University labs and small research groups want to test object search, mapping and navigation without first building a robot. We sell research equipment to them from a catalogue. We need an indoor wheeled robot that holds a depth camera on a mast and carries the lab's computer and experiments on a flat deck. It is a mid-priced instrument: cost matters, but less than easy repair and open access.

It works on dry, dusty indoor floors among benches and people, crosses door sills, and charges itself. It needs a network socket and a latching stop control within reach from outside.

It must fit:
- **Camera:** 1/4-20 tripod thread, about 0.1 kg.
- **Computer:** 110 x 110 x 72 mm, four M3 threads on 88 x 88 mm, 19 V, 60 W.
- **Payload trays:** six M6 points, in two rows 264 mm apart, each row 312 mm long.
- **Charging station:** two level electrodes, 80 mm wide, one above the other at about 91 and 116 mm from the floor; 29.6 V, 8 A.

| Need | Target or limit |
|---|---|
| Yearly volume | 100 |
| Payload, centred on the deck | 30 kg |
| Travel speed | 1 m/s |
| Door sill, with full payload | 5 mm |
| Aisle in which it turns round | 800 mm |
| Width x length | at most 500 x 650 mm |
| Camera height | at least 900 mm |
| Overall height | at most 1,200 mm |
| Mass without payload | at most 35 kg |
| Mixed driving, computers running | 3 h |
| Full recharge | 3 h |
| Open level view for navigation, to the front and sides | at least 200 degrees |
| Sideways knock at the mast's top, under the camera mount | 100 N without bending the mast |

---

**What the brief asks of the wheels**

Robot and payload weigh up to 61 kg, or 598 N. Accelerating at 1 m/s² takes 61 N. The sill is harder. A 63 mm caster meeting a 5 mm step needs a push of 0.64 times its load, since tan(acos(26.5/31.5)) = 0.64. So the design turns on how much weight sits on the driven wheels and how little on the front casters.

**Turning in an aisle**

1. *Two driven wheels at mid-length, with a caster near each corner.* The robot turns about its own middle. The farthest point is the bumper's corner, 329 mm out, so it sweeps a 660 mm circle. With the axle 100 mm from the rear, the front would be over 480 mm away and the circle over 960 mm, too much for the aisle.

2. *Hub motors.* Between the battery hatch and the tyre there are 78 mm. An inline gearmotor for this torque is usually over 100 mm long. A direct-drive motor fits inside the 165 x 44 mm wheel and has no gears to wear. Each gives 8 N m rated, so the pair pushes with 2 x 8 / 0.0825 = 194 N. At 200 rpm the wheel runs at 1.73 m/s; the controller holds it to 1 m/s.

**Grip that grows with the payload**

3. *A rocker on each side, not springs.* Springs must leave weight on the casters of the empty robot. If they press with half the bare frame's weight, about 110 N, the drive wheels carry some 180 N with their own weight, laden or not. That grips with 108 N at friction 0.6, while the front casters would need about 134 N at the sill.

   Instead, one arm holds the drive wheel and the front caster, and rocks on a pin 60 mm ahead of the axle. With a centred load the pins take 246/306 of it, and the drive wheels 101/161 of that: half in all. Laden, they carry about 330 N and grip with 198 N. The front casters carry about 170 N and need 110 N.

4. *Pin and arm.* The pin is 16 mm 42CrMo4, pressed into an aluminium post that is screwed to the floor plate and the top plate. Wheel and caster stand outboard and bend it with about 15 N m at the post's face: 15,000 / 402 = 37 MPa. Two bronze bushes carry the milled 6061 arm. Rubber buffers on 3 mm washers stop it at 4 degrees each way. Drive wheels on a 5 mm sill take 5/161 + (5 x 101/161)/306 = 0.041 rad, or 2.4 degrees. Without the washers the buffers would leave 7, and a body whose tail lifts would pitch that far.

5. *Wheel shaft.* The shaft stands still and is clamped on a flat by a 15 mm cap with four M6 screws. The motor's reaction passes through a 6 mm key, the shaft and this flat. At the 15 N m peak the flat stays seated: it would start to lift at 33 kN x 9.6 mm / 6 = 53 N m. The leads leave through the shaft's 9 mm bore. Bearings 6002 and 6003 stand on either side of the tread's middle, so each takes about half the wheel's load.

**A deck that leaves the view open**

6. *The laser scanner sits in a gap below the deck.* On the deck, the computer and payload would block it. The 31 mm gap is spanned by four 16 mm posts. The front pair stands behind the scanner, 70 mm to each side, and leaves 229 degrees open. A forward depth camera and three sonars watch other heights.

7. *Metal carries the payload, plastic covers it.* A 9.53 mm aluminium deck plate has the six M6 threads. Its posts stand on a 6.35 mm top plate, which also ties the pivot posts together. The chassis is one 3 mm steel sheet. It steps up over the rear casters and drops to 35 mm for the battery, which keeps weight low.

**A mast that takes a knock**

8. *A 25 x 2 mm 6063 tube on a solid stub.* A 100 N knock acts 613 mm above the stub's top: 61,300 / 770 = 80 MPa, and at most 97 at the upper screw hole, against a yield of about 170. The stub's root sees 66,700 / 850 = 78 MPa, against about 240. One M8 screw pulls the stub's 30 mm flange onto the deck plate. Tipping the flange over its edge would take 67.7 / 0.015 = 4.5 kN, against some 15 kN in a tightened M8. Below 17 kN its edge starts to part at 100 N, but the sprung joint, still to be drawn, has to fold at less than half that push. The thin plate round the mast only holds the cover down.

**Energy, docking and stopping**

9. *A 25.6 V, 18 Ah lithium iron phosphate pack.* It holds 461 Wh, or 154 W for 3 h. Computers and sensors take about 100 W and leave 54 W for driving.

10. *Rear contacts behind diodes.* Two nickel-plated brass contacts face the station, and the diodes keep them dead elsewhere. While charging, the control board switches the deck computer off by default until the pack is full, once the computer has been told over the network to shut down; the lab's jobs then have to wait. With everything running, a charge would take about 4.3 h instead of 2.6 h.

11. *Two emergency stops.* A small black button at the rear would be no substitute for a marked emergency stop. Red mushroom heads on a yellow ground stand on the deck's front and rear walls, so that one is within reach from every side. They latch and are wired in series. Either opens both the drive relay and the motor driver's inhibit input, so a welded relay contact does not defeat it.

**Making a hundred a year**

- Shell, deck pan and deck cover: vacuum-formed 3 mm ABS, then routed. Injection moulds this large would not pay at this volume.
- Chassis, plates, tray, straps and panel: laser cut, and bent where needed on standard tools.
- Hubs, covers, shafts, pins, stub and sleeve: turned, with bearing seats that belong together made in one holding.
- Arms and pivot posts: sawn from bar and milled. Clamp caps: sawn and drilled.
- Charging block: two halves printed in PA12.
- Bought: motor parts, bearings, casters, battery, driver, computers, sensors, relay, buttons, ball head.

**Assembly and service**

1. Bolt rear casters, posts and buffers to the chassis.
2. Build each motor, arm and front caster as a unit on its pivot post, and screw it to the floor plate.
3. Fit battery straps, driver, relay, brake resistor and power board.
4. Add the top plate with scanner, front camera and control board; plug in the harness from the open sides.
5. Lower the shell, plug in the charging block through the rear arch, then fit sonars, bumper and pan.
6. Fit the deck plate, then the cover with computer, panel and emergency stops. Loops in the leads of panel and stops let the cover lift 140 mm while plugged in.
7. Fit mast, sleeve, ball head and camera.
8. Raise the battery through the floor on its tray, held by four M5 screws.

Motor leads have a loop for the arm's swing. The mast camera's lead hangs outside, with its spare length round the computer.

**Check against the brief**

| Target | Verdict |
|---|---|
| 30 kg payload | Met when centred: the deck plate sees 23,100 / 3,150 = 7 MPa, against a yield of about 240 |
| 1 m/s | Met; 1.73 m/s at rated wheel speed |
| 5 mm sill, laden | Met by calculation: 110 N needed, about 194 N available; to be tested on dusty floors, as the drive wheels need friction of 0.37 to climb |
| 800 mm aisle | Met, 660 mm |
| 500 x 650 mm | Met, 434 x 588 mm over bumper and contacts |
| Camera at 900 mm | Met, 1,056 mm when level |
| 1,200 mm height | Met, about 1,080 mm with the camera leaned |
| 35 kg | Estimated 31 kg; to be weighed |
| 3 h driving | Not shown: a new pack leaves 54 W for driving, one aged to 80 % only 23 W; the mean need is to be worked out and tested |
| 3 h recharge | Met only with the deck computer off, which is the default, 18 Ah / 7 A = 2.6 h plus the taper, to be tested; missed with everything running, about 4.3 h: the buyer has to say if jobs may wait |
| 200 degrees | Met, 229 degrees |
| 100 N knock | Mast and stub do not bend, at 97 MPa or less; missed for the robot as a whole, which tips at about 50 N |
| Mid-priced | Not costed |
| Camera, computer, station | Met: 1/4-20 stud; M3 on 88 x 88 mm, 19 V, 95 W; contacts 91 and 116 mm up |
| Payload trays | Threads fit, 264 x 312 mm; spacers to clear the computer and the leads coiled round it, 110 mm high, are still to be drawn, and the mast camera's lead, which now hangs through the trays' space, must be led down the mast |
| Socket and stop in reach | Met, outside on the deck's walls |
| Dusty floors | Not shown: bearings must be ordered sealed, and the open vents tested |

**Weak spots**

- The knock figure is for the mast's strength. A steady sideways push of about 50 N at its top tips the empty robot. The stub must become a sprung joint that lets the mast fold in any direction well below that; its spring and seat have to be worked out, and its release force, and whether the camera comes back to its place, are to be tested.
- A knock on the camera itself loads the 4.6 mm neck of the tripod stud, which is not sized for 100 N there; that has to be done before release.
- A 30 kg payload centred more than about 100 mm ahead of the axle lifts the tail. On the empty robot about 14 N m does it, which is a forward push of only 16 N at the mast's top; the buffers catch the body after 4 degrees, with the rear casters 21 mm up. This stays open: the pins must move forward or weight to the rear.
- There is no mechanical brake: without power the robot can roll down a slope. The brief names no ramps; the buyer has still to be asked whether level floors only will do. Chocks for the drive wheels must come in the box, and are not in the model yet.
- Changing the battery means raising the robot, with its payload off. The pack and its tray are 103 mm high, so the box also needs a pair of stands for 50 kg, not yet drawn, which holds the floor plate 200 mm up while someone works below.

I have still to draw the mast's sprung joint; the model below has the rigid stub. I hold the robot's release for it.

design.py (build123d, millimetres) builds the pieces and their assembly, and ends with product, the parts list, where each made piece names the folder of its shop programs. Its other words: bodies: what moves as one, the first standing still; joins: how the copies of a body hold; joints: a tree, each at 0 in the pose drawn; holds_by: the pair that keeps a setting, or hand, or load; stops: copies that meet at the end of a range; rolls: how it runs on the floor; cables: drawn only; order: each copy with the way it comes from, and how far; show: about six seconds of the product at work; slack: loose by nature, but captive; along: threaded on before the wire is fixed; carries: the load of its use; yearly: how many are made in a year; spec: the ratings, loads, sizes and flows of such a product; turn: leaves its place by turning; drives: what moves each axis; tools: tool points with their payload. Part 1 of 3:

FILE: design.py
"""Indoor research robot: a hub-motor base with a lidar gap, a deck computer and a camera mast.

x is to the right, y forward, z up; the origin is on the floor midway between the drive wheels.
"""
import functools
import math

from build123d import *


def pairs(*spots):
    """Each (x, y), left and right."""
    return [(side * x, y) for x, y in spots for side in (-1, 1)]


def grid(centre, x, y):
    """Four places at the corners of x by y about a centre."""
    return [(centre[0] + i * x / 2, centre[1] + j * y / 2) for j in (-1, 1) for i in (-1, 1)]


# Stock and threads
STEEL, ALU, BAY, TOP_T, PLATE, WALL, PCB = 3.04, 1.52, 3.04, 6.35, 9.53, 3, 1.6
STEEL_BEND, ALU_BEND, BAY_BEND = 3.5, 1.6, 3.5
PITCH = {3: 0.5, 4: 0.7, 5: 0.8, 6: 1, 6.35: 1.27, 8: 1.25, 16: 1}
CLEAR = {3: 3.4, 4: 4.5, 5: 5.5, 6: 6.6, 8: 9}
STANDOFF_D, CLINCH_D, CLINCH_BODY = {3: 4.2, 4: 7.1}, {4: 5.4, 5: 6.4}, {4: 7.9, 5: 8.7}
TRIPOD = 6.35  # 1/4-20 UNC, ISO 1222
LEAD_IN = 0.5

# Heights of the frame
FLOOR_TOP, LEDGE_TOP = 35, 87
POST_D, POST_L, POST_THREAD = 16, 107, 13
TOP_Z = LEDGE_TOP + POST_L
TOP_FACE, FRAME_H = TOP_Z + TOP_T, TOP_Z - FLOOR_TOP
SHELL_STANDOFF = 20
SHELL_TOP = TOP_Z + SHELL_STANDOFF + WALL
DECK_PLATE_Z = TOP_FACE + POST_L
DECK_TOP = DECK_PLATE_Z + PLATE + WALL

# Covers: the right half of each plan as (x, y, corner radius), from the rear
SHELL_X, SHELL_REAR, SHELL_FRONT = 217, -260, 274
SHELL_PLAN = ((SHELL_X, SHELL_REAR, 32), (SHELL_X, SHELL_FRONT, 78))
SHELL_Z, SHELL_DRAFT, SHELL_EDGE = 25, 3, 22
ARCH_W, ARCH_TOP, ARCH_R, ARCH_DEPTH = 402, 74, 35, 30
VENTS, VENT_L, VENT_W = pairs((171, -120)), 110, 5
SHELL_SCREWS = pairs((181, -158), (181, 0), (181, 158))
DECK_X, DECK_REAR, DECK_FRONT = 171, -222, 231
DECK_PLAN = ((145, DECK_REAR, 30), (DECK_X, -138, 80), (DECK_X, DECK_FRONT, 38))
DECK_Z, DECK_DRAFT, DECK_EDGE = 248, 2, 6
NECK_PLAN = ((138, -214, 26), (162, -136, 70), (162, 20, 30), (40, 112, 40))
NECK_DRAFT, NECK_EDGE, NECK_ROOT, PAN_GAP = 4, 8, 4, 1.5
PAN_SCREWS = pairs((90, -175), (90, 10))
RISERS, RISER_D = [(0, -168), (0, 72)], 34
PLUGS, PLUG_D, PLUG_HOLE = pairs((132, -156), (132, 0), (132, 156)), 25, 18
PLUG_STEM = 12  # each plug screws into one of the six M6 threads for the payload, and holds the cover down
DECK_POSTS, POST_HOLE = pairs((120, -180), (70, 134)), 18  # the front pair stands under the mast's foot and leaves the lidar 229 degrees
SLOT_AT, SLOT_L, SLOT_W = (0, -196), 44, 9
LABEL_AT, LABEL_W, LABEL_H, LABEL_T = (77, 160), 60, 27, 0.3

# Chassis and top plate
SKIRT_INSET = 4.5  # the floor plate ends 1 inside the skirt, and backs it and the bumper
FLOOR_X, FLOOR_FRONT, FLOOR_CORNER = SHELL_X - SKIRT_INSET, SHELL_FRONT - SKIRT_INSET, SHELL_PLAN[1][2] - SKIRT_INSET
LEDGE_X, CHASSIS_REAR, WELL_REAR, FLOOR_STEP = 180, -252.5, -153, -136
CHASSIS_PLAN = ((LEDGE_X, CHASSIS_REAR, 10), (LEDGE_X, FLOOR_STEP, 4), (FLOOR_X, FLOOR_STEP, 8), (FLOOR_X, FLOOR_FRONT, FLOOR_CORNER))
NOTCH_X, NOTCH_L, CASTER_WAY, LEAD_NOTCH = 144, 184, (140, 128), (30, 16, 4)
REAR_POSTS, FRONT_POSTS = pairs((92, -205)), pairs((60, 233))
TOP_PLAN = ((192, -230, 15), (192, 244, 55))
TOP_WINDOWS, TOP_WINDOW = pairs((82, -88), (140, 92)), (64, 64, 12)
DECK_PLATE_INSET, PANEL_NOTCH, DECK_WINDOWS, DECK_WINDOW = 11, (210, 72, 6), pairs((92, -80)), (56, 100, 12)
SINK_D, SCREW_WAY = 13.5, 10

# Casters
CASTER_D, CASTER_W, CASTER_TRAIL, CASTER_CORE, CASTER_AXLE = 63, 40, 25, 44, 8
CASTER_H = LEDGE_TOP - STEEL
CASTER_X, REAR_CASTER_Y, FRONT_CASTER_Y = 141, -221, 186
CASTERS = pairs((CASTER_X, REAR_CASTER_Y), (CASTER_X, FRONT_CASTER_Y))
CASTER_PLATE, CASTER_HOLES, CASTER_T, RACE_D = (66, 54), (50, 38), 3, 46
FORK_W, FORK_TOP, RACE_Z = 50, 69, 75
CASTER_BOLTS = [spot for caster in CASTERS for spot in grid(caster, *CASTER_HOLES)]

# Hub motor, along its axle from the middle of the tread, outward positive
WHEEL_X, TYRE_D, TYRE_W = 176, 165, 44
AXLE_Z = TYRE_D / 2
HUB_D, RIM_D, HUB_BORE, HUB_STEP_D = 134, 140, 118, 110
HUB_IN, HUB_STEP, HUB_FLOOR, HUB_OUT, HUB_NOSE, NOSE_D = -TYRE_W / 2, 13, 16, 25, 28.5, 50
COVER_T, SPIGOT_L, BOSS_D, COVER_PCD, COVER_SCREWS, COVER_THREAD = 4, 2, 44, 126, 8, 9.5
OUTER_BEARING, INNER_BEARING = (15, 32, 9, 20.4), (17, 35, 10, 22.8)  # 6002 and 6003: bore, outside, width, inner ring
RELIEF_D, LIP_D, SHAFT_PLAY, HOUSING_FIT = 26, 29, 0.012, 0.018  # g6 on the standing shaft; N7 in the turning housing, tight to 65 C and bonded as well
SHAFT_END, COLLAR = -70, (-14, -4)
SHAFT_D, COLLAR_D, SEAT_D, SEAT_FIT = INNER_BEARING[0], 22, 20, 0.02
END_FLOAT, SHAFT_BORE, EXIT, LINER, FLAT_AT = 0.2, 9, (10, 7), 0.6, 7
EXIT_Z = sum(COLLAR) / 2
KEY_W, KEY_L, KEY_Z, KEY_FLOOR, KEYWAY_W = 6, 14, 5, 6.5, 5.98  # DIN 6885 A, in a P9 keyway
STATOR_D, STACK, TEETH, MAGNETS, AIR_GAP = 105, (-14, 11), 27, 30, 0.5
YOKE, COIL_R, TERMINAL, TERMINAL_AT = (31, 36), 36.5, (5.5, 14, 10), (26.5, 0, 3)
# Three Hall latches stand in every third slot of the stator, 120 electrical degrees apart, and read the rotor's own magnets:
# so neither the magnet ring, the cover nor the encoder ring needs clocking
LATCH, LATCH_R, LATCH_ANGLES = (1.5, 4, 3), 51.5, [(slot + 0.5) * 360 / TEETH for slot in (5, 8, 11)]
TRACK, HEAD_T, HEAD_GAP = (46, 56), 1.2, 0.6  # the encoder's one track: 40 pole pairs of 4 mm, 1600 lines
HALL_Z, HALL_D, HALL_BORE, HALL_GAP, HALL_R, HALL_ANGLES = -9.4, 59, 26, 90, 17.5, (60, 180, 300)
HALL_HOLES = [(HALL_R * math.cos(math.radians(a)), HALL_R * math.sin(math.radians(a))) for a in HALL_ANGLES]
COVER_HOLES = [(COVER_PCD / 2 * math.cos(a), COVER_PCD / 2 * math.sin(a)) for a in (2 * math.pi * k / COVER_SCREWS for k in range(COVER_SCREWS))]

# Suspension. On each side one carrier holds the drive wheel and the front caster, and rocks on a pin between them.
# The drive wheels take half of all that the frame carries: with their own weight 180 N of 305 bare, and 330 N of 600 with the payload.
# The swing lets a drive wheel drop 8 below the casters, or rise as far.
PIVOT_Y, PIVOT_RISE, SWING = 60, 20, 4
PIVOT_Z = AXLE_Z + PIVOT_RISE
CARRIER_X, CARRIER_W, CARRIER_H, CARRIER_LOW = 122, 30, 50, -16
CARRIER_REAR, SADDLE_END, NOSE_START, CARRIER_FRONT, SADDLE_Z = -27, 27, 120, 156, 6.5
CARRIER_HIGH = CARRIER_LOW + CARRIER_H
CAP_L, CAP_T, CAP_HOLES, CARRIER_THREAD = 50, 15, grid((0, 0), 16, 32), 12
FLAT_L = CARRIER_X + CARRIER_W / 2 - WHEEL_X - SHAFT_END  # the flat's end stops against the cap
CASTER_PAD, CASTER_PAD_IN, CASTER_PAD_HOLES = (72, 95, TOP_T), 18, grid((0, 138), 16, 18)
NOSE_Z = CASTER_H + CASTER_PAD[2] - AXLE_Z
BUSH_D, BUSH_L, BUSH_FIT, FLANGE_D, FLANGE_T = 20, 12, 0.04, 26, 2
PIN_D, PIN_PLAY, PIN_FIT, PIN_FLOAT, PIN_COLLAR, PIN_THREAD = 16, 0.06, 0.04, 0.4, (24, 3), 17  # greased; pressing the bush takes 0.02 of this play
PIN_L = PIN_COLLAR[1] + CARRIER_W + 2 * FLANGE_T + PIN_FLOAT
PIN_WASHER = (8.4, 24, 2)  # ISO 7093
PIVOT_POST, PIVOT_HOLES = (20, 30), [(0, -9), (0, 9)]
PIVOT_FACE = CARRIER_X - CARRIER_W / 2 - FLANGE_T - PIN_FLOAT / 2 - PIN_COLLAR[1]
PIVOT_POSTS = pairs((PIVOT_FACE - PIVOT_POST[0] / 2, PIVOT_Y))
PIVOT_SCREWS = [(x, y + dy) for x, y in PIVOT_POSTS for _, dy in PIVOT_HOLES]
BUFFER_D, BUFFER_H, BUFFER_THREAD, BUFFER_WASHER = 20, 25, 9, (6.4, 17, 3)  # the washer lifts the buffer towards the arm
BUFFER_ARM = ((PIVOT_Z - FLOOR_TOP - BUFFER_WASHER[2] - BUFFER_H) * math.cos(math.radians(SWING)) - PIVOT_RISE + CARRIER_LOW) / math.sin(math.radians(SWING)) - BUFFER_D / 2
BUFFERS = pairs((CARRIER_X, PIVOT_Y - BUFFER_ARM), (CARRIER_X, PIVOT_Y + BUFFER_ARM))

# Battery: it stands on a tray that is screwed on from below, and comes out through the floor
BATTERY, BATTERY_Y = (136, 200, 80), -10
OUTLET, OUTLET_Y, BATTERY_PLUG, FUSE_BOX, FUSE_Y = (24, 20, 14), -30, (21, 26, 11), (22, 44, 14), 40  # on its top, so that they pass the hatch
PAD_T, PAD_SQUEEZE, STRAP_PAD_L, STRAP_PAD_Y = 6, 2, 40, 74
TRAY_Z = FLOOR_TOP - STEEL - BAY
BATTERY_Z = TRAY_Z + BAY + PAD_T
TRAY_W, TRAY_L, TRAY_H, TRAY_LEAN = 152, 216, 24, 10  # the walls lean in, and centre the tray in the hatch from 4 aside
TRAY_END, TRAY_SIDE, TRAY_SIDE_Y, TRAY_EARS = 116, 80, -22, (198, 26)
TRAY_HOLES, HATCH = grid((0, TRAY_SIDE_Y), 174, 116), (TRAY_W, TRAY_L, 15)
STRAP_X, STRAP_W, STRAP_SPAN, STRAP_FOOT = 40, 25, 220, 24
STRAP_H = BATTERY_Z + BATTERY[2] + PAD_T - PAD_SQUEEZE - FLOOR_TOP
STRAP_HOLE = STRAP_SPAN / 2 + 16
TRAY_SCREWS = [(x, y + BATTERY_Y) for x, y in TRAY_HOLES]
STRAP_SCREWS = grid((0, BATTERY_Y), 2 * STRAP_X, 2 * STRAP_HOLE)

# Electronics and sensors of the base
DRIVER_AT, DRIVER, DRIVER_HOLES = (0, 175), (150, 97, 31), (140, 70)
DRIVER_SCREWS = grid(DRIVER_AT, *DRIVER_HOLES)
POWER_AT, POWER_BOARD, POWER_HOLES, POWER_STANDOFF = (0, -202), (150, 80), (140, 70), 10
CONTROL_AT, CONTROL_BOARD, CONTROL_HOLES, CONTROL_STANDOFF = (0, -8), (100, 70), (90, 60), 12
POWER_Z, CONTROL_Z = CASTER_H + POWER_STANDOFF, TOP_FACE - CONTROL_STANDOFF
NAV_AT, NAV, NAV_HOLES = (0, 78), (120, 90, 34), (134, 60)
CONVERTER_AT, CONVERTER, CONVERTER_HOLES = (0, -112), (74, 64, 30), (88, 40)
RELAY_AT, RELAY, RELAY_HOLES = (112, -118), (30, 30, 42), pairs((22, 0))
RELAY_SCREWS = [(RELAY_AT[0] + x, RELAY_AT[1] + y) for x, y in RELAY_HOLES]
RESISTOR_AT, RESISTOR, RESISTOR_HOLES = (-136, -120), (50, 22, 16), pairs((31, 0))
RESISTOR_SCREWS = [(RESISTOR_AT[0] + x, RESISTOR_AT[1] + y) for x, y in RESISTOR_HOLES]
EAR_T = 3
CLIP_X, MOTOR_CLIP_Y, HARNESS_CLIP_Y, BATTERY_CLIP, CLIP_DROP, CLIP_BORE = 68, 50, -38, (22, -118), 9, 11
# Middles of the boards' keyed sockets, in each board's own frame
POWER_SOCKETS = {"battery": (22, 20.7), "drive": (50, 20.7), "deck": (-12, 30), "deck switch": (-1, 30), "navigation": (-28, 30), "control": (-48, 34),
                 "panel": (-32, -31), "inhibit": (-48, -31), "relay": (-60, -22), "charge": (2, -31)}
CONTROL_SOCKETS = {"power": (0, -28), "receiver": (-24, -28), "serial": (0, 28), "CAN": (24, -28), "sonar 1": (31, 28), "sonar 2": (15, 28), "sonar 3": (-24, 28),
                   "bumper": (-38, 16)}
HALL_SOCKETS = {"lead": (20.5, 120), "latches": (20.5, 240)}  # radius and angle, on the side away from the encoder ring
LIDAR_AT, LIDAR_D, LIDAR_H, LIDAR_HOLES, LIDAR_HOLE = (0, 175), 70, 41, (40, 40), 74
EYE_Y, EYE_Z, EYE_WINDOW = 245, 165, (86, 22)
BRACKET_W, BRACKET_LEG, BRACKET_DROP, BRACKET_HOLES, BRACKET_EYE = 64, 28, 46, pairs((22, -18)), 16
SONARS, SONAR_D = [(-100, 130), (0, 130), (100, 130)], 18
BUMPER_Z, BUMPER_H, BUMPER_T, BUMPER_EDGE, BUMPER_END, BUMPER_LEAD = 42, 24, 11, 8, 239, (30, 10)  # it runs round both corners to the shell's full width

# Charging block, on the rear wall from its seam
DOCK_Z, DOCK_W, DOCK_DEPTH, DOCK_R, DOCK_EDGE, DOCK_SEAM = 135, 94, 38, 15, 5, 0.8
HOOD_H, HOLDER_H, DOCK_FACE = 49, 62, 8
HOOD_BOSSES, HOLDER_BOSSES, BOSS_OD = pairs((36, 24)), pairs((36, -12), (36, -38)), 12
INSERT_D, INSERT_L = 5, 8
RECEIVER_Z, RECEIVER_D, KNOCKOUT_Z, KNOCKOUT_D = 7, 5, 31, 10
CONTACTS, CONTACT_L, CONTACT_W, CONTACT_T, CONTACT_SUNK, CONTACT_EDGE = (-21, -46), 40, 14, 12, 4, 2
CONTACT_HOLES, CONTACT_THREAD = pairs((11, 0)), 7.2
# Each lead's lug is screwed straight onto the middle of its contact, through a window in the holder
LUG_D, LUG_T, LUG_NECK, LUG_BARREL, LUG_REACH, LUG_WINDOW = 8, 0.8, 5, (1.8, 3.4, 5), 5.8, 12
CONTACT_TAPS = [*CONTACT_HOLES, (0, 0)]
DOCK_WAY_Z, DOCK_WAY, DOCK_WAY_R = -8, (44, 44), 8
DOCK_SOCKET_Z, DOCK_BARREL, DOCK_PLUG = 60, (15, 10), (19, 36)  # the block's lead is plugged in through the arch

# Connector panel, on the deck's rear wall
PANEL_Z, PANEL_W, PANEL_H, PANEL_R = 277, 126, 28, 8
PANEL_WINDOW, PANEL_SCREWS = (106, 23, 4), pairs((58, 0))
SOCKET_X, POWER_X, JACK_X, RELEASE_X = -43, -21, -1, 42
STOP_X, STOP_GROUND, STOP_NOTCH = 92, (40, 0.5), (26, 72, 6)  # one emergency stop beside the panel, and one on the deck's front wall
BUTTON_D, JACK_D, KEYSTONE = 16, 8, (14.8, 19.3)  # 16 mm panel buttons; keystone cut-out for RJ45, 0.583 x 0.760 inch

# Deck computer, mast and camera
COMPUTER_AT, COMPUTER_W, COMPUTER_H, COMPUTER_BASE, COMPUTER_SIDE = (0, -22), 110, 72, 24, 11
COMPUTER_HOLES = (88, 88)
DC_PORT, USB_PORT, CAMERA_PORT, PORT_Z = -38, -20, 0, 12
MAST_Y, MAST_D, MAST_L = 196, 25, 605
MAST_WALL = 2
FOOT_T, FOOT_BARS, FOOT_WEB = ALU, [(4, 176, 38), (-52, 196, 44)], 70  # a trim plate, which holds the cover down round the mast
FOOT_HOLES = pairs((34, 4), (34, -52))
FOOT_SCREWS = [(x, y + MAST_Y) for x, y in FOOT_HOLES]
# The stub's flange passes the foot and the cover, and stands on the deck plate itself
STUB_FLANGE, STUB_FLANGE_T, STUB_WAY, STUB_D, STUB_L = 30, 10, 31.5, MAST_D - 2 * MAST_WALL - 0.3, 54
STUB_THREAD, STUB_PINS, STUB_PIN_THREAD = 19, (30, 44), 11
MAST_Z = DECK_PLATE_Z + PLATE + STUB_FLANGE_T
SLEEVE_D, SLEEVE_L, SLEEVE_COLLAR_D, SLEEVE_COLLAR = 28, 122, 32, 24
SLEEVE_WINDOW, SLEEVE_WINDOW_Z = (10, 24, 4), 74
SLEEVE_BORE, SLEEVE_DEPTH, SLEEVE_HOLLOW, SLEEVE_HOLLOW_L = MAST_D + 0.3, 60, 18, 108
SLEEVE_SCREWS, GRUB, STUD_L, STUD_RELIEF = (7, 17), (3, 4), 7, (4.6, 2)
SLEEVE_Z = MAST_Z + MAST_L - SLEEVE_DEPTH
HEAD_Z, BALL_RISE, BALL_D, BALL_NECK = SLEEVE_Z + SLEEVE_L, 25, 14, 23
CAMERA_W, CAMERA_H, CAMERA_L, CAMERA_HOLES = 92, 28, 30, pairs((22.5, 0))
BRACKET_SCREWS = [(x, y + EYE_Y - CAMERA_L / 2) for x, y in BRACKET_HOLES]
BALL_Z = HEAD_Z + BALL_RISE
CAMERA_Z = BALL_Z + BALL_NECK + CAMERA_H / 2
ADAPTER_AT, ADAPTER, ADAPTER_GRIP = (-57, -264, 247), (40, 20, 74), 20

X, Y, Z = Vector(1, 0, 0), Vector(0, 1, 0), Vector(0, 0, 1)
LOW, HIGH = (Align.CENTER, Align.CENTER, Align.MIN), (Align.CENTER, Align.CENTER, Align.MAX)


def on_wall(foot_y, foot_z, draft, z):
    """A plane on a drafted end wall at height z: x across, y up the wall, z out of it."""
    out, lean = math.copysign(1, foot_y), math.radians(draft)
    return Plane((0, foot_y - out * (z - foot_z) * math.tan(lean), z), x_dir=(-out, 0, 0), z_dir=(0, out * math.cos(lean), math.sin(lean)))


DOCK = on_wall(SHELL_REAR, SHELL_Z, SHELL_DRAFT, DOCK_Z)
PANEL = on_wall(DECK_REAR, DECK_Z, DECK_DRAFT, PANEL_Z)
FRONT_WALL = on_wall(DECK_FRONT, DECK_Z, DECK_DRAFT, PANEL_Z)
STOPS = [Location(PANEL) * Pos(STOP_X, 0, 0), Location(FRONT_WALL) * Pos(-STOP_X, 0, 0)]


def plan(half, inset=0):
    """A symmetric outline with round corners."""
    corners = [*half, *[(-x, y, r) for x, y, r in reversed(half)]]
    with BuildSketch() as outline:
        Polygon(*[corner[:2] for corner in corners], align=None)
        for x, y, r in corners:
            fillet(outline.vertices().sort_by_distance((x, y, 0))[0], r)
        if inset:
            offset(amount=-inset)
    return outline.sketch


@functools.cache
def dome(half, foot, top, draft, edge, inset=0, below=0):
    """The drafted body of a cover, or with inset the room inside it; below runs it on past the trim line."""
    with BuildPart() as body:
        base = Plane.XY.offset(foot - below) * plan(half, inset - below * math.tan(math.radians(draft)))
        extrude(base, amount=top - inset - foot + below, dir=Z, taper=draft)
        fillet(body.faces().sort_by(Axis.Z)[-1].edges(), edge - inset)
    return body.part


@functools.cache
def tub(inset=0):
    """All that lies above the deck pan's lower skin, or with inset above its upper skin."""
    with BuildPart() as body:
        mouth = Plane.XY.offset(DECK_Z + inset) * plan(NECK_PLAN, inset * (1 - math.tan(math.radians(NECK_DRAFT))))
        extrude(mouth, amount=DECK_Z - SHELL_TOP, dir=-Z, taper=NECK_DRAFT)
        fillet(body.faces().sort_by(Axis.Z)[0].edges(), NECK_EDGE - inset)
        with Locations((0, 0, DECK_Z + inset)):
            Box(4 * DECK_X, 4 * DECK_FRONT, 20, align=LOW)
        brim = body.faces().filter_by(Plane.XY).sort_by(Axis.Z)[1]
        fillet(brim.inner_wires()[0].edges(), NECK_ROOT + inset)
    return body.part


def holes(spots, d, z=0):
    """Upright through holes in the piece that is being built."""
    with Locations(*[(x, y, z) for x, y in spots]):
        Hole(d / 2)


def tapped(places, d, depth):
    """Blind tapped holes, each down the -z of its place, drilled three pitches deeper."""
    with Locations(*places):
        Cylinder(d / 2, depth, align=HIGH, mode=Mode.SUBTRACT)
        Cylinder(round(d - PITCH[d], 1) / 2, depth + 3 * PITCH[d], align=HIGH, mode=Mode.SUBTRACT)


def section(points, breaks=()):
    """The half section of a round piece from (diameter, z); breaks are the corners that get a lead-in."""
    with BuildSketch() as half:
        Polygon(*[(d / 2, z) for d, z in points], align=None)
        for k in breaks:
            chamfer(half.vertices().sort_by_distance((points[k][0] / 2, points[k][1], 0))[0], LEAD_IN)
    return Plane.XZ * half.sketch


def strip(path, t, r):
    """The section of a bent strip in y and z: the sheet lies to the left of a path of corners."""
    corners = [Vector(p) for p in path]
    ways = [(b - a).normalized() for a, b in zip(corners, corners[1:])]
    lefts = [Z.cross(way) * t for way in ways]
    other = [corners[0] + lefts[0], *[c + (a + b) / (1 + a.dot(b) / t ** 2) for c, a, b in zip(corners[1:], lefts, lefts[1:])], corners[-1] + lefts[-1]]
    with BuildSketch() as side:
        Polygon(*corners, *reversed(other), align=None)
        for k in range(1, len(corners) - 1):
            inner, outer = (other[k], corners[k]) if ways[k - 1].cross(ways[k]).Z > 0 else (corners[k], other[k])
            fillet(side.vertices().sort_by_distance(inner)[0], r)
            fillet(side.vertices().sort_by_distance(outer)[0], r + t)
    return Plane.YZ * side.sketch


def facing(point, way):
    """A place whose z points along way."""
    return Location(Plane(point, z_dir=way))


# Covers


def dock_spots(spots):
    """Places on the charging block as x and height on the shell's rear wall."""
    return [(x, DOCK.from_local_coords((x, y, -WALL / 2)).Z) for x, y in spots]


def make_shell():
    with BuildPart() as shell:
        add(dome(SHELL_PLAN, SHELL_Z, SHELL_TOP, SHELL_DRAFT, SHELL_EDGE))
        add(dome(SHELL_PLAN, SHELL_Z, SHELL_TOP, SHELL_DRAFT, SHELL_EDGE, WALL), mode=Mode.SUBTRACT)
        with BuildSketch(Plane.XY.offset(SHELL_TOP)):
            with Locations(*VENTS):
                SlotOverall(VENT_L, VENT_W, rotation=90)
            for spots, d in ((SHELL_SCREWS + PAN_SCREWS, CLEAR[4]), (DECK_POSTS, POST_HOLE), (RISERS, RISER_D), ([LIDAR_AT], LIDAR_HOLE)):
                with Locations(*spots):
                    Circle(d / 2)
        extrude(amount=-2 * WALL, mode=Mode.SUBTRACT)
        with BuildSketch(Plane.XZ.offset(-SHELL_REAR)):
            with Locations((0, ARCH_TOP)):
                RectangleRounded(ARCH_W, 2 * ARCH_TOP, ARCH_R, align=(Align.CENTER, Align.MAX))
            with Locations(*dock_spots(HOOD_BOSSES + HOLDER_BOSSES)):
                Circle(CLEAR[4] / 2)
            with Locations((0, DOCK_Z + DOCK_WAY_Z)):
                RectangleRounded(*DOCK_WAY, DOCK_WAY_R)
        extrude(amount=-ARCH_DEPTH, mode=Mode.SUBTRACT)
        with BuildSketch(Plane.XZ.offset(-SHELL_FRONT)):  # openings for the front sensors
            with Locations((0, EYE_Z)):
                SlotOverall(*EYE_WINDOW)
            with Locations(*SONARS):
                Circle(SONAR_D / 2)
            with Locations((BUMPER_LEAD[0], BUMPER_Z)):
                Circle(BUMPER_LEAD[1] / 2)
        extrude(amount=4 * WALL, mode=Mode.SUBTRACT)
    return shell.part


def make_deck_pan():
    with BuildPart() as pan:
        extrude(Plane.XY.offset(SHELL_TOP - 1) * plan(DECK_PLAN, WALL + PAN_GAP), amount=DECK_Z - SHELL_TOP + 2 * WALL)
        add(tub(), mode=Mode.INTERSECT)
        add(tub(WALL), mode=Mode.SUBTRACT)
        holes(PAN_SCREWS, CLEAR[4], SHELL_TOP)
        holes(DECK_POSTS, POST_HOLE, DECK_Z)
        holes(RISERS, RISER_D, SHELL_TOP)
    return pan.part


def make_deck_cover():
    with BuildPart() as cover:
        add(dome(DECK_PLAN, DECK_Z, DECK_TOP, DECK_DRAFT, DECK_EDGE))
        add(dome(DECK_PLAN, DECK_Z, DECK_TOP, DECK_DRAFT, DECK_EDGE, WALL), mode=Mode.SUBTRACT)
        holes(PLUGS, PLUG_HOLE, DECK_TOP)
        holes(grid(COMPUTER_AT, *COMPUTER_HOLES), CLEAR[3], DECK_TOP)
        holes(FOOT_SCREWS, CLEAR[5], DECK_TOP)
        holes([(0, MAST_Y)], STUB_WAY, DECK_TOP)
        with BuildSketch(Plane.XY.offset(DECK_TOP)):
            with Locations(SLOT_AT):
                SlotOverall(SLOT_L, SLOT_W)
        extrude(amount=-2 * WALL, mode=Mode.SUBTRACT)
        with BuildSketch(Plane.XZ.offset(-DECK_REAR)):
            with Locations((0, PANEL_Z)):
                RectangleRounded(*PANEL_WINDOW)
                with Locations(*PANEL_SCREWS):
                    Circle(CLEAR[3] / 2)
        extrude(amount=-3 * WALL, mode=Mode.SUBTRACT)
        with Locations(*STOPS):
            Cylinder(BUTTON_D / 2 + 0.15, 4 * WALL, mode=Mode.SUBTRACT)
    return cover.part


def make_label():
    with BuildPart() as label:
        with BuildSketch():
            RectangleRounded(LABEL_W, LABEL_H, 1.5)
        extrude(amount=LABEL_T)
    return label.part


# Charging block


def dock_half(way, height, bosses, face):
    """One half of the charging block, above or below the seam: a cup that is open to the wall, with bosses for inserts."""
    def outline(inset):
        with BuildSketch() as sketch:
            with Locations((0, way * (DOCK_SEAM + height) / 2)):
                Rectangle(DOCK_W - 2 * inset, height - DOCK_SEAM - 2 * inset)
            fillet(sketch.vertices().group_by(Axis.Y)[-1 if way > 0 else 0], DOCK_R - inset)
        return sketch.sketch

    with BuildPart() as half:
        extrude(outline(0), amount=DOCK_DEPTH)
        rim = half.faces().sort_by(Axis.Z)[-1].edges()
        fillet([edge for edge in rim if abs(edge.center().Y) > 2 * DOCK_SEAM], DOCK_EDGE)
        extrude(outline(WALL), amount=DOCK_DEPTH - face, mode=Mode.SUBTRACT)
        with Locations(*bosses):
            Cylinder(BOSS_OD / 2, DOCK_DEPTH - face, align=LOW)
        with Locations(*[(x + math.copysign(BOSS_OD / 2, x), y) for x, y in bosses]):
            Box(BOSS_OD / 2, BOSS_OD / 2, DOCK_DEPTH - face, align=LOW)
        with Locations(*bosses):
            Cylinder(INSERT_D / 2, INSERT_L + 3, align=LOW, mode=Mode.SUBTRACT)
        Box(DOCK_WAY[0], 4 * WALL, DOCK_DEPTH / 2, align=LOW, mode=Mode.SUBTRACT)
    return half.part


def make_dock_hood():
    with BuildPart() as hood:
        add(dock_half(1, HOOD_H, HOOD_BOSSES, WALL + 1))
        holes([(0, RECEIVER_Z)], RECEIVER_D + 0.5, DOCK_DEPTH)
        with Locations((0, KNOCKOUT_Z, DOCK_DEPTH)):  # knock-out for a hand charger's socket
            Cylinder(KNOCKOUT_D / 2, 1, align=HIGH, mode=Mode.SUBTRACT)
    return hood.part


def make_contact_holder():
    with BuildPart() as holder:
        add(dock_half(-1, HOLDER_H, HOLDER_BOSSES, DOCK_FACE))
        with BuildSketch(Plane.XY.offset(DOCK_DEPTH)):
            with Locations(*[(0, y) for y in CONTACTS]):
                SlotOverall(CONTACT_L + 0.6, CONTACT_W + 0.6)
        extrude(amount=-CONTACT_SUNK, mode=Mode.SUBTRACT)
        holes([(x, y) for y in CONTACTS for x, _ in CONTACT_HOLES], CLEAR[4], DOCK_DEPTH)
        holes([(0, y) for y in CONTACTS], LUG_WINDOW, DOCK_DEPTH)
    return holder.part


def make_contact():
    with BuildPart() as contact:
        with BuildSketch():
            SlotOverall(CONTACT_L, CONTACT_W)
        extrude(amount=CONTACT_T)
        fillet(contact.faces().sort_by(Axis.Z)[-1].edges(), CONTACT_EDGE)
        tapped([facing(spot, -Z) for spot in CONTACT_TAPS], 4, CONTACT_THREAD)
    return contact.part


# Frame


def make_chassis():
    low, high = FLOOR_TOP - STEEL, CASTER_H
    with BuildPart() as chassis:
        extrude(strip([(CHASSIS_REAR, high), (WELL_REAR, high), (WELL_REAR, low), (FLOOR_FRONT, low)], STEEL, STEEL_BEND), amount=FLOOR_X, both=True)
        with BuildSketch():
            add(plan(CHASSIS_PLAN))
            with Locations(*pairs((NOTCH_X + TYRE_W, 0))):
                RectangleRounded(2 * TYRE_W, NOTCH_L, 8, mode=Mode.SUBTRACT)
            with Locations(*CASTERS[2:]):
                SlotOverall(*CASTER_WAY, rotation=90, mode=Mode.SUBTRACT)
            with Locations((0, BATTERY_Y)):
                RectangleRounded(*HATCH, mode=Mode.SUBTRACT)
            with Locations((0, CHASSIS_REAR)):
                RectangleRounded(*LEAD_NOTCH, mode=Mode.SUBTRACT)
        extrude(amount=2 * LEDGE_TOP, mode=Mode.INTERSECT)
        holes(CASTER_BOLTS[:8] + REAR_POSTS + FRONT_POSTS + PIVOT_SCREWS + BUFFERS, CLEAR[6])
        holes(RELAY_SCREWS + RESISTOR_SCREWS + DRIVER_SCREWS, CLINCH_D[4])
        holes(TRAY_SCREWS + STRAP_SCREWS, CLINCH_D[5])
        holes(grid(POWER_AT, *POWER_HOLES), STANDOFF_D[3])
        with Locations(facing((0, WELL_REAR, DOCK_SOCKET_Z), -Y)):
            Hole(BUTTON_D / 2 + 0.2, 2 * STEEL)
    return chassis.part


def make_top_plate():
    """The frame's backbone: it carries the deck to the pivot posts, and keeps them from racking."""
    with BuildPart() as plate:
        with BuildSketch():
            add(plan(TOP_PLAN))
            with Locations(*TOP_WINDOWS):
                RectangleRounded(*TOP_WINDOW, mode=Mode.SUBTRACT)
            with Locations(*VENTS):
                SlotOverall(VENT_L / 2, 2 * VENT_W, rotation=90, mode=Mode.SUBTRACT)
        extrude(amount=TOP_T)
        holes(REAR_POSTS + FRONT_POSTS + PIVOT_SCREWS + DECK_POSTS, CLEAR[6])
        holes(RISERS, RISER_D)
        holes(grid(LIDAR_AT, *LIDAR_HOLES), CLEAR[3])
        holes(BRACKET_SCREWS, 4)
        holes(SHELL_SCREWS + PAN_SCREWS, STANDOFF_D[4])
        holes(grid(CONTROL_AT, *CONTROL_HOLES), STANDOFF_D[3])
    return plate.part


def make_deck_plate():
    with BuildPart() as plate:
        with BuildSketch():
            add(plan(DECK_PLAN, DECK_PLATE_INSET))
            with Locations((0, DECK_REAR)):  # the panel's buttons and the stops pass here as the cover is lowered
                RectangleRounded(*PANEL_NOTCH, mode=Mode.SUBTRACT)
            with Locations((STOP_X, DECK_FRONT)):
                RectangleRounded(*STOP_NOTCH, mode=Mode.SUBTRACT)
            with Locations(*DECK_WINDOWS):
                RectangleRounded(*DECK_WINDOW, mode=Mode.SUBTRACT)
        extrude(amount=PLATE)
        with Locations(*[(x, y, PLATE) for x, y in DECK_POSTS]):
            CounterSinkHole(CLEAR[6] / 2, SINK_D / 2, PLATE, 90)
        holes(PLUGS, 6)
        holes(FOOT_SCREWS, 5)
        holes([(0, MAST_Y)], CLEAR[8])
        holes(grid(COMPUTER_AT, *COMPUTER_HOLES), SCREW_WAY)
        holes(grid(NAV_AT, *NAV_HOLES) + grid(CONVERTER_AT, *CONVERTER_HOLES), 4)
    return plate.part


def pillar(d, length, thread):
    """A round bar, tapped M6 at both ends."""
    with BuildPart() as bar:
        Cylinder(d / 2, length, align=LOW)
        chamfer(bar.edges().filter_by(GeomType.CIRCLE), LEAD_IN)
        tapped([facing((0, 0, length), Z), facing((0, 0, 0), -Z)], 6, thread)
    return bar.part


def make_post():
    return pillar(POST_D, POST_L, POST_THREAD)


def make_front_post():
    return pillar(POST_D, FRAME_H, POST_THREAD)


def make_battery_tray():
    bend, lean = (BAY + BAY_BEND) * math.tan(math.radians(45 + TRAY_LEAN / 2)), TRAY_H * math.tan(math.radians(TRAY_LEAN))
    with BuildPart() as tray:
        with BuildSketch():
            Rectangle(TRAY_W - 2 * bend, TRAY_L - 2 * bend)
            with Locations(*[(0, y) for _, y in TRAY_HOLES[::2]]):
                RectangleRounded(*TRAY_EARS, 6)
        extrude(amount=BAY)
        for y, place, wall in ((TRAY_L / 2, Pos(), TRAY_END), (TRAY_W / 2, Pos(0, TRAY_SIDE_Y) * Rot(0, 0, 90), TRAY_SIDE)):
            extrude(place * strip([(lean - y, TRAY_H), (-y, 0), (y, 0), (y - lean, TRAY_H)], BAY, BAY_BEND), amount=wall / 2, both=True)
        holes(TRAY_HOLES, CLEAR[5])
    return tray.part


def make_battery_strap():
    y, tip = STRAP_SPAN / 2, STRAP_SPAN / 2 + STRAP_FOOT
    with BuildPart() as strap:
        extrude(strip([(-tip, 0), (-y, 0), (-y, STRAP_H), (y, STRAP_H), (y, 0), (tip, 0)], BAY, BAY_BEND), amount=STRAP_W / 2, both=True)
        holes([(0, -STRAP_HOLE), (0, STRAP_HOLE)], CLEAR[5])
    return strap.part


def make_battery_pad():
    with BuildPart() as pad:
        with BuildSketch():
            RectangleRounded(BATTERY[0] - 6, BATTERY[1] - 6, 4)
        extrude(amount=PAD_T)
    return pad.part


def make_strap_pad():
    with BuildPart() as pad:
        with BuildSketch():
            RectangleRounded(STRAP_W - 1, STRAP_PAD_L, 3)
        extrude(amount=PAD_T)
    return pad.part


def make_camera_bracket():
    with BuildPart() as bracket:
        extrude(strip([(-BRACKET_LEG, -ALU), (-ALU, -ALU), (-ALU, -BRACKET_DROP)], ALU, ALU_BEND), amount=BRACKET_W / 2, both=True)
        holes(BRACKET_HOLES, CLEAR[4])
        with BuildSketch(Plane.XZ):
            with Locations((0, EYE_Z - TOP_Z)):
                Circle(BRACKET_EYE / 2)
                with Locations(*CAMERA_HOLES):
                    Circle(CLEAR[3] / 2)
        extrude(amount=ALU, mode=Mode.SUBTRACT)
    return bracket.part


def make_panel():
    with BuildPart() as panel:
        with BuildSketch():
            RectangleRounded(PANEL_W, PANEL_H, PANEL_R)
            with Locations((SOCKET_X, 0)):
                Rectangle(*KEYSTONE, mode=Mode.SUBTRACT)
        extrude(amount=ALU)
        holes([(x, 0) for x in (POWER_X, RELEASE_X)], BUTTON_D + 0.3)
        holes([(JACK_X, 0)], JACK_D + 0.3)
        holes(PANEL_SCREWS, CLEAR[3])
    return panel.part


# Suspension


def make_pivot_post():
    with BuildPart() as post:
        Box(*PIVOT_POST, FRAME_H, align=LOW)
        with Locations(facing((PIVOT_POST[0] / 2, 0, PIVOT_Z - FLOOR_TOP), X)):
            CounterSinkHole(PIN_D / 2, PIN_D / 2 + LEAD_IN, PIVOT_POST[0], 90)
        tapped([facing((x, y, z), way) for x, y in PIVOT_HOLES for z, way in ((0, -Z), (FRAME_H, Z))], 6, POST_THREAD)
    return post.part


PIN_BACK, PIN_SEAT, PIN_JOURNAL = LEAD_IN - PIVOT_POST[0], PIN_D + PIN_FIT, PIN_D - PIN_PLAY


def make_pivot_pin():
    collar, face = PIN_COLLAR
    outline = [(0, PIN_BACK), (PIN_SEAT, PIN_BACK), (PIN_SEAT, 0), (collar, 0), (collar, face), (PIN_JOURNAL, face), (PIN_JOURNAL, PIN_L), (0, PIN_L)]
    with BuildPart() as pin:
        revolve(section(outline, (1, 6)), Axis.Z)
        tapped([facing((0, 0, PIN_L), Z)], 8, PIN_THREAD)
    return pin.part


def make_carrier():
    with BuildPart() as carrier:
        with BuildSketch(Plane.YZ):
            Polygon((CARRIER_REAR, CARRIER_LOW), (NOSE_START, CARRIER_LOW), (NOSE_START, NOSE_Z), (CARRIER_FRONT, NOSE_Z), (CARRIER_FRONT, CARRIER_HIGH),
                    (SADDLE_END, CARRIER_HIGH), (SADDLE_END, SADDLE_Z), (CARRIER_REAR, SADDLE_Z), align=None)
        extrude(amount=CARRIER_W / 2, both=True)
        for y, z, d in ((0, 0, SHAFT_D), (PIVOT_Y, PIVOT_RISE, BUSH_D)):
            with Locations(*[facing((side * CARRIER_W / 2, y, z), side * X) for side in (-1, 1)]):
                CounterSinkHole(d / 2, d / 2 + LEAD_IN, CARRIER_W, 90)
        tapped([(x, y, SADDLE_Z) for x, y in CAP_HOLES], 6, CARRIER_THREAD)
        tapped([facing((x, y, NOSE_Z), -Z) for x, y in CASTER_PAD_HOLES], 6, CARRIER_THREAD)
    return carrier.part


def make_clamp_cap():
    with BuildPart() as cap:
        Box(CARRIER_W, CAP_L, CAP_T, align=LOW)
        holes(CAP_HOLES, CLEAR[6])
    return cap.part


def make_caster_pad():
    """Its rear edge stops against the carrier's step; turned over, it serves the other side."""
    with BuildPart() as pad:
        with BuildSketch():
            with Locations((-CASTER_PAD_IN, NOSE_START)):
                RectangleRounded(*CASTER_PAD[:2], 5, align=(Align.MIN, Align.MIN))
        extrude(amount=CASTER_PAD[2])
        holes(CASTER_PAD_HOLES + grid((CASTER_X - CARRIER_X, FRONT_CASTER_Y), *CASTER_HOLES), CLEAR[6])
    return pad.part


def make_bush():
    seat = BUSH_D + BUSH_FIT
    with BuildPart() as bush:
        revolve(section([(PIN_D, FLANGE_T), (PIN_D, -BUSH_L), (seat, -BUSH_L), (seat, 0), (FLANGE_D, 0), (FLANGE_D, FLANGE_T)], (0, 1, 2, 5)), Axis.Z)
    return bush.part


def ring(bore, d, length, z=0):
    with BuildPart() as part:
        with BuildSketch(Plane.XY.offset(z)):
            Circle(d / 2)
            Circle(bore / 2, mode=Mode.SUBTRACT)
        extrude(amount=length)
    return part.part


def make_buffer():
    with BuildPart() as buffer:
        Cylinder(BUFFER_D / 2, BUFFER_H, align=LOW)
        Cylinder(3, BUFFER_THREAD, align=LOW, mode=Mode.SUBTRACT)
    return buffer.part


# Hub motor

SHAFT_STEP, SHAFT_TIP = HUB_FLOOR - END_FLOAT, HUB_FLOOR + OUTER_BEARING[2]
INNER_SEAT, STATOR_SEAT, OUTER_SEAT = SHAFT_D - SHAFT_PLAY, SEAT_D + SEAT_FIT, OUTER_BEARING[0] - SHAFT_PLAY
COVER_BACK, COVER_FACE, COVER_LIP = HUB_IN - COVER_T, HUB_IN + SPIGOT_L, COLLAR[0] - INNER_BEARING[2]
COVER_SPIGOT_D, RELIEF_Z = HUB_BORE - 0.04, SHAFT_TIP + 1
HUB_SEAT, COVER_SEAT = OUTER_BEARING[1] - HOUSING_FIT, INNER_BEARING[1] - HOUSING_FIT


def make_wheel_shaft():
    outline = [(0, SHAFT_END), (INNER_SEAT, SHAFT_END), (INNER_SEAT, COLLAR[0]), (COLLAR_D, COLLAR[0]),
               (COLLAR_D, COLLAR[1]), (STATOR_SEAT, COLLAR[1]), (STATOR_SEAT, SHAFT_STEP), (OUTER_SEAT, SHAFT_STEP), (OUTER_SEAT, SHAFT_TIP), (0, SHAFT_TIP)]
    with BuildPart() as shaft:
        revolve(section(outline, (1, 6, 8)), Axis.Z)
        with Locations(facing((0, 0, SHAFT_END), -Z)):
            CounterSinkHole(SHAFT_BORE / 2, SHAFT_BORE / 2 + LEAD_IN, EXIT_Z + EXIT[1] / 2 - SHAFT_END, 90)
        with BuildSketch(Plane.YZ):
            with Locations((0, EXIT_Z)):
                SlotOverall(*EXIT)
        extrude(amount=COLLAR_D, mode=Mode.SUBTRACT)
        with Locations((FLAT_AT, 0, SHAFT_END)):
            Box(SHAFT_D, SHAFT_D, FLAT_L, align=(Align.MIN, Align.CENTER, Align.MIN), mode=Mode.SUBTRACT)
        with BuildSketch(Plane.YZ.offset(KEY_FLOOR)):
            with Locations((0, KEY_Z)):
                SlotOverall(KEY_L, KEYWAY_W, rotation=90)
        extrude(amount=KEY_W, mode=Mode.SUBTRACT)
    return shaft.part


def make_hub():
    outline = [(0, HUB_NOSE), (0, RELIEF_Z), (RELIEF_D, RELIEF_Z), (RELIEF_D, SHAFT_TIP), (HUB_SEAT, SHAFT_TIP), (HUB_SEAT, HUB_FLOOR),
               (HUB_STEP_D, HUB_FLOOR), (HUB_STEP_D, HUB_STEP), (HUB_BORE, HUB_STEP), (HUB_BORE, HUB_IN), (HUB_D, HUB_IN), (HUB_D, -HUB_IN),
               (RIM_D, -HUB_IN), (RIM_D, HUB_OUT), (NOSE_D + 2 * (HUB_NOSE - HUB_OUT), HUB_OUT), (NOSE_D, HUB_NOSE)]
    with BuildPart() as hub:
        revolve(section(outline, (5, 9, 10, 13)), Axis.Z)
        tapped([facing((x, y, HUB_IN), -Z) for x, y in COVER_HOLES], 4, COVER_THREAD)
    return hub.part


def make_hub_cover():
    outline = [(LIP_D, COVER_BACK), (RIM_D, COVER_BACK), (RIM_D, HUB_IN), (COVER_SPIGOT_D, HUB_IN), (COVER_SPIGOT_D, COVER_FACE), (BOSS_D, COVER_FACE),
               (BOSS_D, COLLAR[0]), (COVER_SEAT, COLLAR[0]), (COVER_SEAT, COVER_LIP), (LIP_D, COVER_LIP)]
    with BuildPart() as cover:
        revolve(section(outline, (1, 4, 6, 7)), Axis.Z)
        holes(COVER_HOLES, CLEAR[4])
    return cover.part


def make_key():
    with BuildPart() as key:
        with BuildSketch(Plane.YZ.offset(KEY_FLOOR)):
            with Locations((0, KEY_Z)):
                SlotOverall(KEY_L, KEY_W, rotation=90)
        extrude(amount=KEY_W)
    return key.part


def make_lead_bush():
    with BuildPart() as bush:
        with BuildSketch(Plane.YZ.offset(SHAFT_BORE / 2)):
            with Locations((0, EXIT_Z)):
                SlotOverall(EXIT[0] + 0.3, EXIT[1] + 0.3)
                SlotOverall(EXIT[0] - 2 * LINER, EXIT[1] - 2 * LINER, mode=Mode.SUBTRACT)
        extrude(amount=(COLLAR_D - SHAFT_BORE) / 2)
    return bush.part


LATCHES = [Rot(0, 0, angle) * Pos(LATCH_R, 0, STACK[1]) for angle in LATCH_ANGLES]


def make_hall_latch():
    with BuildPart() as latch:
        Box(*LATCH, align=HIGH)
    return latch.part


def make_stator():
    boss, tooth, shoe = 17, 4.4, 2.5
    with BuildPart() as stator:
        with BuildSketch(Plane.XY.offset(STACK[0])):
            Circle(STATOR_D / 2)
            Circle(STATOR_D / 2 - shoe, mode=Mode.SUBTRACT)
            with PolarLocations(STATOR_D / 2, TEETH, start_angle=180 / TEETH):
                Rectangle(3 * shoe, 2, mode=Mode.SUBTRACT)
            with PolarLocations(YOKE[0], TEETH):
                Rectangle(STATOR_D / 2 - 1 - YOKE[0], tooth, align=(Align.MIN, Align.CENTER))
            Circle(YOKE[1])
            Circle(YOKE[0], mode=Mode.SUBTRACT)
        extrude(amount=STACK[1] - STACK[0])
        with Locations((0, 0, COLLAR[1])):
            Cylinder(boss, KEY_Z + KEY_L / 2 - COLLAR[1], align=LOW)
            with PolarLocations(YOKE[0] - 8, len(HALL_ANGLES), start_angle=HALL_ANGLES[0]):
                Box(18, 9, 7, align=LOW)
        with Locations(*[(x, y, HALL_Z) for x, y in HALL_HOLES]):
            Cylinder(3.5, COLLAR[1] - HALL_Z, align=LOW)
            Cylinder(1.5, 7, align=LOW, mode=Mode.SUBTRACT)
        with Locations(*[place * Pos(LATCH[0] / 2, 0, 0) for place in LATCHES]):
            Box(2 * LATCH[0], *LATCH[1:], align=HIGH, mode=Mode.SUBTRACT)
        Hole(SEAT_D / 2)
        Box(KEY_FLOOR + KEY_W + 0.3, KEY_W + 0.04, TYRE_W, align=(Align.MIN, Align.CENTER, Align.CENTER), mode=Mode.SUBTRACT)
    return stator.part


def make_winding():
    length, middle = STACK[1] - STACK[0], sum(STACK) / 2
    with BuildPart() as coil:
        with BuildSketch(Plane.YZ.offset(COIL_R)):
            with Locations((0, middle)):
                RectangleRounded(8.2, length + 8, 3.5)
                Rectangle(4.4, length, mode=Mode.SUBTRACT)
        extrude(amount=12.5)
    with BuildPart() as winding:
        with PolarLocations(0, TEETH):
            add(coil.part)
        with Locations(TERMINAL_AT):  # the three phases end inside the yoke, on the side away from the encoder ring
            Box(*TERMINAL, align=LOW)
        with Locations((TERMINAL_AT[0], 0, STACK[1])):
            Box(COIL_R + 1 - TERMINAL_AT[0], 4, 2, align=(Align.MIN, Align.CENTER, Align.MIN))
    return winding.part


def make_magnet_ring():
    back, face = 56, STATOR_D / 2 + AIR_GAP
    with BuildPart() as rotor:
        add(ring(2 * back, HUB_BORE - 0.05, HUB_STEP - STACK[0] + 2, STACK[0] - 2))
        with BuildSketch(Plane.XY.offset(STACK[0])):
            with PolarLocations(face, MAGNETS):
                Rectangle(back - face + 0.5, 10.2, align=(Align.MIN, Align.CENTER))
        extrude(amount=STACK[1] - STACK[0])
    return rotor.part


def make_encoder_ring():
    bore, face = BOSS_D + 0.05, HALL_Z - PCB - HEAD_T - HEAD_GAP
    with BuildPart() as encoder:
        revolve(section([(bore, COVER_FACE), (TRACK[1], COVER_FACE), (TRACK[1], face), (TRACK[0], face), (TRACK[0], COLLAR[0]), (bore, COLLAR[0])]), Axis.Z)
    return encoder.part


def make_tyre():
    with BuildPart() as tyre:
        add(ring(HUB_D + 0.05, TYRE_D, TYRE_W, HUB_IN))
        fillet(tyre.edges().filter_by(GeomType.CIRCLE).group_by(SortBy.RADIUS)[-1], 8)
        for z in (-8, 6):
            add(ring(TYRE_D - 4, TYRE_D + 2, 2, z), mode=Mode.SUBTRACT)
        with Locations((0, 0, HUB_IN + 4), (0, 0, -HUB_IN - 4)):
            with PolarLocations(TYRE_D / 2, 24, start_angle=7.5):
                Box(8, 3, 12, mode=Mode.SUBTRACT)
    return tyre.part


def make_hall_board():
    with BuildPart() as board:
        with BuildSketch():
            Circle(HALL_D / 2)
            Circle(HALL_BORE / 2, mode=Mode.SUBTRACT)
            Polygon((0, 0), *[(HALL_D, side * HALL_D * math.tan(math.radians(HALL_GAP / 2))) for side in (-1, 1)], align=None, mode=Mode.SUBTRACT)
        extrude(amount=PCB)
        holes(HALL_HOLES, 3.2)
    return board.part


def bare_board(size, pitch):
    with BuildPart() as board:
        with BuildSketch():
            RectangleRounded(*size, 3)
        extrude(amount=PCB)
        holes(grid((0, 0), *pitch), 3.2)
    return board.part


def make_power_board():
    return bare_board(POWER_BOARD, POWER_HOLES)


def make_control_board():
    return bare_board(CONTROL_BOARD, CONTROL_HOLES)


# Mast


def make_mast_foot():
    with BuildPart() as foot:
        with BuildSketch():
            for y, width, depth in FOOT_BARS:
                with Locations((0, y)):
                    RectangleRounded(width, depth, 3)
            with Locations((0, (FOOT_BARS[0][0] + FOOT_BARS[1][0]) / 2)):
                Rectangle(FOOT_WEB, FOOT_BARS[0][0] - FOOT_BARS[1][0])
            fillet([v for v in vertices() if abs(abs(v.X) - FOOT_WEB / 2) < 0.1], 3)
        extrude(amount=FOOT_T)
        holes([(0, 0)], STUB_WAY)
        holes(FOOT_HOLES, CLEAR[5])
    return foot.part


def make_mast_stub():
    with BuildPart() as stub:
        revolve(section([(0, -STUB_FLANGE_T), (STUB_FLANGE, -STUB_FLANGE_T), (STUB_FLANGE, 0), (STUB_D, 0), (STUB_D, STUB_L), (0, STUB_L)], (1, 2, 4)), Axis.Z)
        tapped([facing((0, 0, -STUB_FLANGE_T), -Z)], 8, STUB_THREAD)
        tapped([facing((0, STUB_D / 2, z), Y) for z in STUB_PINS], 4, STUB_PIN_THREAD)
    return stub.part

def make_mast():
    with BuildPart() as mast:
        add(ring(MAST_D - 2 * MAST_WALL, MAST_D, MAST_L))
        with Locations(*[facing((0, 0, z), Y) for z in STUB_PINS]):
            Cylinder(CLEAR[4] / 2, MAST_D, align=LOW, mode=Mode.SUBTRACT)
    return mast.part


SLEEVE_RAMP = 4
SLEEVE_OUTSIDE = [(SLEEVE_COLLAR_D, 0), (SLEEVE_COLLAR_D, SLEEVE_COLLAR), (SLEEVE_D, SLEEVE_COLLAR + SLEEVE_RAMP), (SLEEVE_D, SLEEVE_L - SLEEVE_COLLAR - SLEEVE_RAMP),
                  (SLEEVE_COLLAR_D, SLEEVE_L - SLEEVE_COLLAR), (SLEEVE_COLLAR_D, SLEEVE_L - SLEEVE_RAMP), (SLEEVE_COLLAR_D - 2 * SLEEVE_RAMP, SLEEVE_L)]


def make_mast_sleeve():
    neck, stud = SLEEVE_L + STUD_RELIEF[1], SLEEVE_L + STUD_L
    outline = [(SLEEVE_BORE, 0), *SLEEVE_OUTSIDE, (STUD_RELIEF[0], SLEEVE_L), (STUD_RELIEF[0], neck), (TRIPOD, neck), (TRIPOD, stud), (0, stud),
               (0, SLEEVE_HOLLOW_L), (SLEEVE_HOLLOW, SLEEVE_HOLLOW_L), (SLEEVE_HOLLOW, SLEEVE_DEPTH), (SLEEVE_BORE, SLEEVE_DEPTH)]
    with BuildPart() as sleeve:
        revolve(section(outline, (0, 1, 11)), Axis.Z)
        with Locations(*[facing((0, 0, z), Y) for z in SLEEVE_SCREWS]):
            Cylinder(GRUB[0] / 2, SLEEVE_COLLAR_D, align=LOW, mode=Mode.SUBTRACT)
        with BuildSketch(Plane.XZ):
            with Locations((0, SLEEVE_WINDOW_Z)):
                RectangleRounded(*SLEEVE_WINDOW)
        extrude(amount=SLEEVE_D, mode=Mode.SUBTRACT)
    return sleeve.part


# Bought units


def make_head_body():
    with BuildPart() as body:
        revolve(section([(0, 0), (22, 0), (22, BALL_RISE - 9), (17, BALL_RISE + 3), (0, BALL_RISE + 3)]), Axis.Z)
        with Locations(facing((0, -8, 17), -Y)):
            Cylinder(2.5, 6, align=LOW)
        with BuildSketch(Plane.XZ.offset(13)):  # clamp knob
            with Locations((0, 17)):
                Circle(6.5)
                with PolarLocations(7.5, 8):
                    Circle(1.8, mode=Mode.SUBTRACT)
        extrude(amount=6)
        with Locations((0, 0, BALL_RISE)):
            Sphere(BALL_D / 2 + 0.02, mode=Mode.SUBTRACT)
        Cylinder(TRIPOD / 2, STUD_L + 2, align=LOW, mode=Mode.SUBTRACT)
    return body.part


def make_head_ball():
    with BuildPart() as ball:
        Sphere(BALL_D / 2)
        Cylinder(3.5, BALL_NECK, align=LOW)
        with Locations((0, 0, BALL_NECK)):
            Cylinder(9, 4, align=HIGH)
            Cylinder(TRIPOD / 2, 5, align=LOW)
    return ball.part


USB_C, DC_BARREL = (8.4, 2.6, 6), (5.5, 9)


def make_camera():
    with BuildPart() as camera:
        with BuildSketch(Plane.XZ):
            SlotOverall(CAMERA_W, CAMERA_H)
        extrude(amount=CAMERA_L / 2, both=True)
        fillet(camera.faces().sort_by(Axis.Y)[0].edges(), 3)
        with BuildSketch(Plane.XZ.offset(-CAMERA_L / 2)):
            SlotOverall(CAMERA_W - 4, CAMERA_H - 4)
        extrude(amount=1.5, mode=Mode.SUBTRACT)
        with BuildSketch(Plane.XZ.offset(CAMERA_L / 2)):
            SlotOverall(*USB_C[:2])
            with Locations(*CAMERA_HOLES):
                Circle(1.5)
            with Locations((-9, 0)):
                Circle(1)
        extrude(amount=-USB_C[2], mode=Mode.SUBTRACT)
        with Locations((0, 0, -CAMERA_H / 2)):
            Cylinder(TRIPOD / 2, 7.5, align=LOW, mode=Mode.SUBTRACT)
    return camera.part


def make_camera_glass():
    with BuildPart() as glass:
        with BuildSketch(Plane.XZ.offset(-CAMERA_L / 2)):
            SlotOverall(CAMERA_W - 4, CAMERA_H - 4)
        extrude(amount=1.5)
        with Locations(*[facing((x, CAMERA_L / 2, 0), Y) for x in (-25, -9, 9, 25)]):
            Hole(4.5, 0.6)
    return glass.part


def make_computer_base():
    with BuildPart() as base:
        with BuildSketch():
            RectangleRounded(COMPUTER_W, COMPUTER_W, 4)
        extrude(amount=COMPUTER_BASE)
        with Locations(*grid((0, 0), *COMPUTER_HOLES)):
            Cylinder(1.5, 6.5, align=LOW, mode=Mode.SUBTRACT)
        with BuildSketch(Plane.XZ.offset(COMPUTER_W / 2)):
            with Locations((USB_PORT, PORT_Z)):
                SlotOverall(*USB_C[:2])
            with Locations((0, PORT_Z)):
                Rectangle(16, 13)
            with Locations((19, PORT_Z - 4), (19, PORT_Z + 4), (38, PORT_Z)):
                Rectangle(13, 5.5)
        extrude(amount=-USB_C[2], mode=Mode.SUBTRACT)
        with Locations(facing((DC_PORT, -COMPUTER_W / 2, PORT_Z), -Y)):
            Cylinder(DC_BARREL[0] / 2, DC_BARREL[1], align=HIGH, mode=Mode.SUBTRACT)
        with BuildSketch(Plane.XZ.offset(-COMPUTER_W / 2)):
            with Locations((CAMERA_PORT, PORT_Z)):
                SlotOverall(*USB_C[:2])
        extrude(amount=USB_C[2], mode=Mode.SUBTRACT)
    return base.part


def make_computer_case():
    width = COMPUTER_W - COMPUTER_SIDE
    with BuildPart() as case:
        with Locations((-COMPUTER_SIDE / 2, 0, COMPUTER_BASE)):
            Box(width, COMPUTER_W, COMPUTER_H - COMPUTER_BASE, align=LOW)
        chamfer(case.edges().filter_by(Axis.Z).group_by(Axis.X)[0], 4)
        chamfer(case.faces().sort_by(Axis.Z)[-1].edges().group_by(Axis.X)[:-1][0], 2.5)
        with BuildSketch(Plane.XY.offset(COMPUTER_H)):  # fan grille
            with Locations((-COMPUTER_SIDE / 2, 0)):
                for r in range(38, 6, -5):
                    Circle(r)
                    Circle(r - 2.5, mode=Mode.SUBTRACT)
        extrude(amount=-3, mode=Mode.SUBTRACT)
        with Locations(*[(-COMPUTER_SIDE / 2 + 1, side * COMPUTER_W / 2, COMPUTER_H - 11) for side in (-1, 1)]):  # heat sink outlets
            with GridLocations(4, 0, 22, 1):
                Box(2.8, 16, 14, mode=Mode.SUBTRACT)
    return case.part
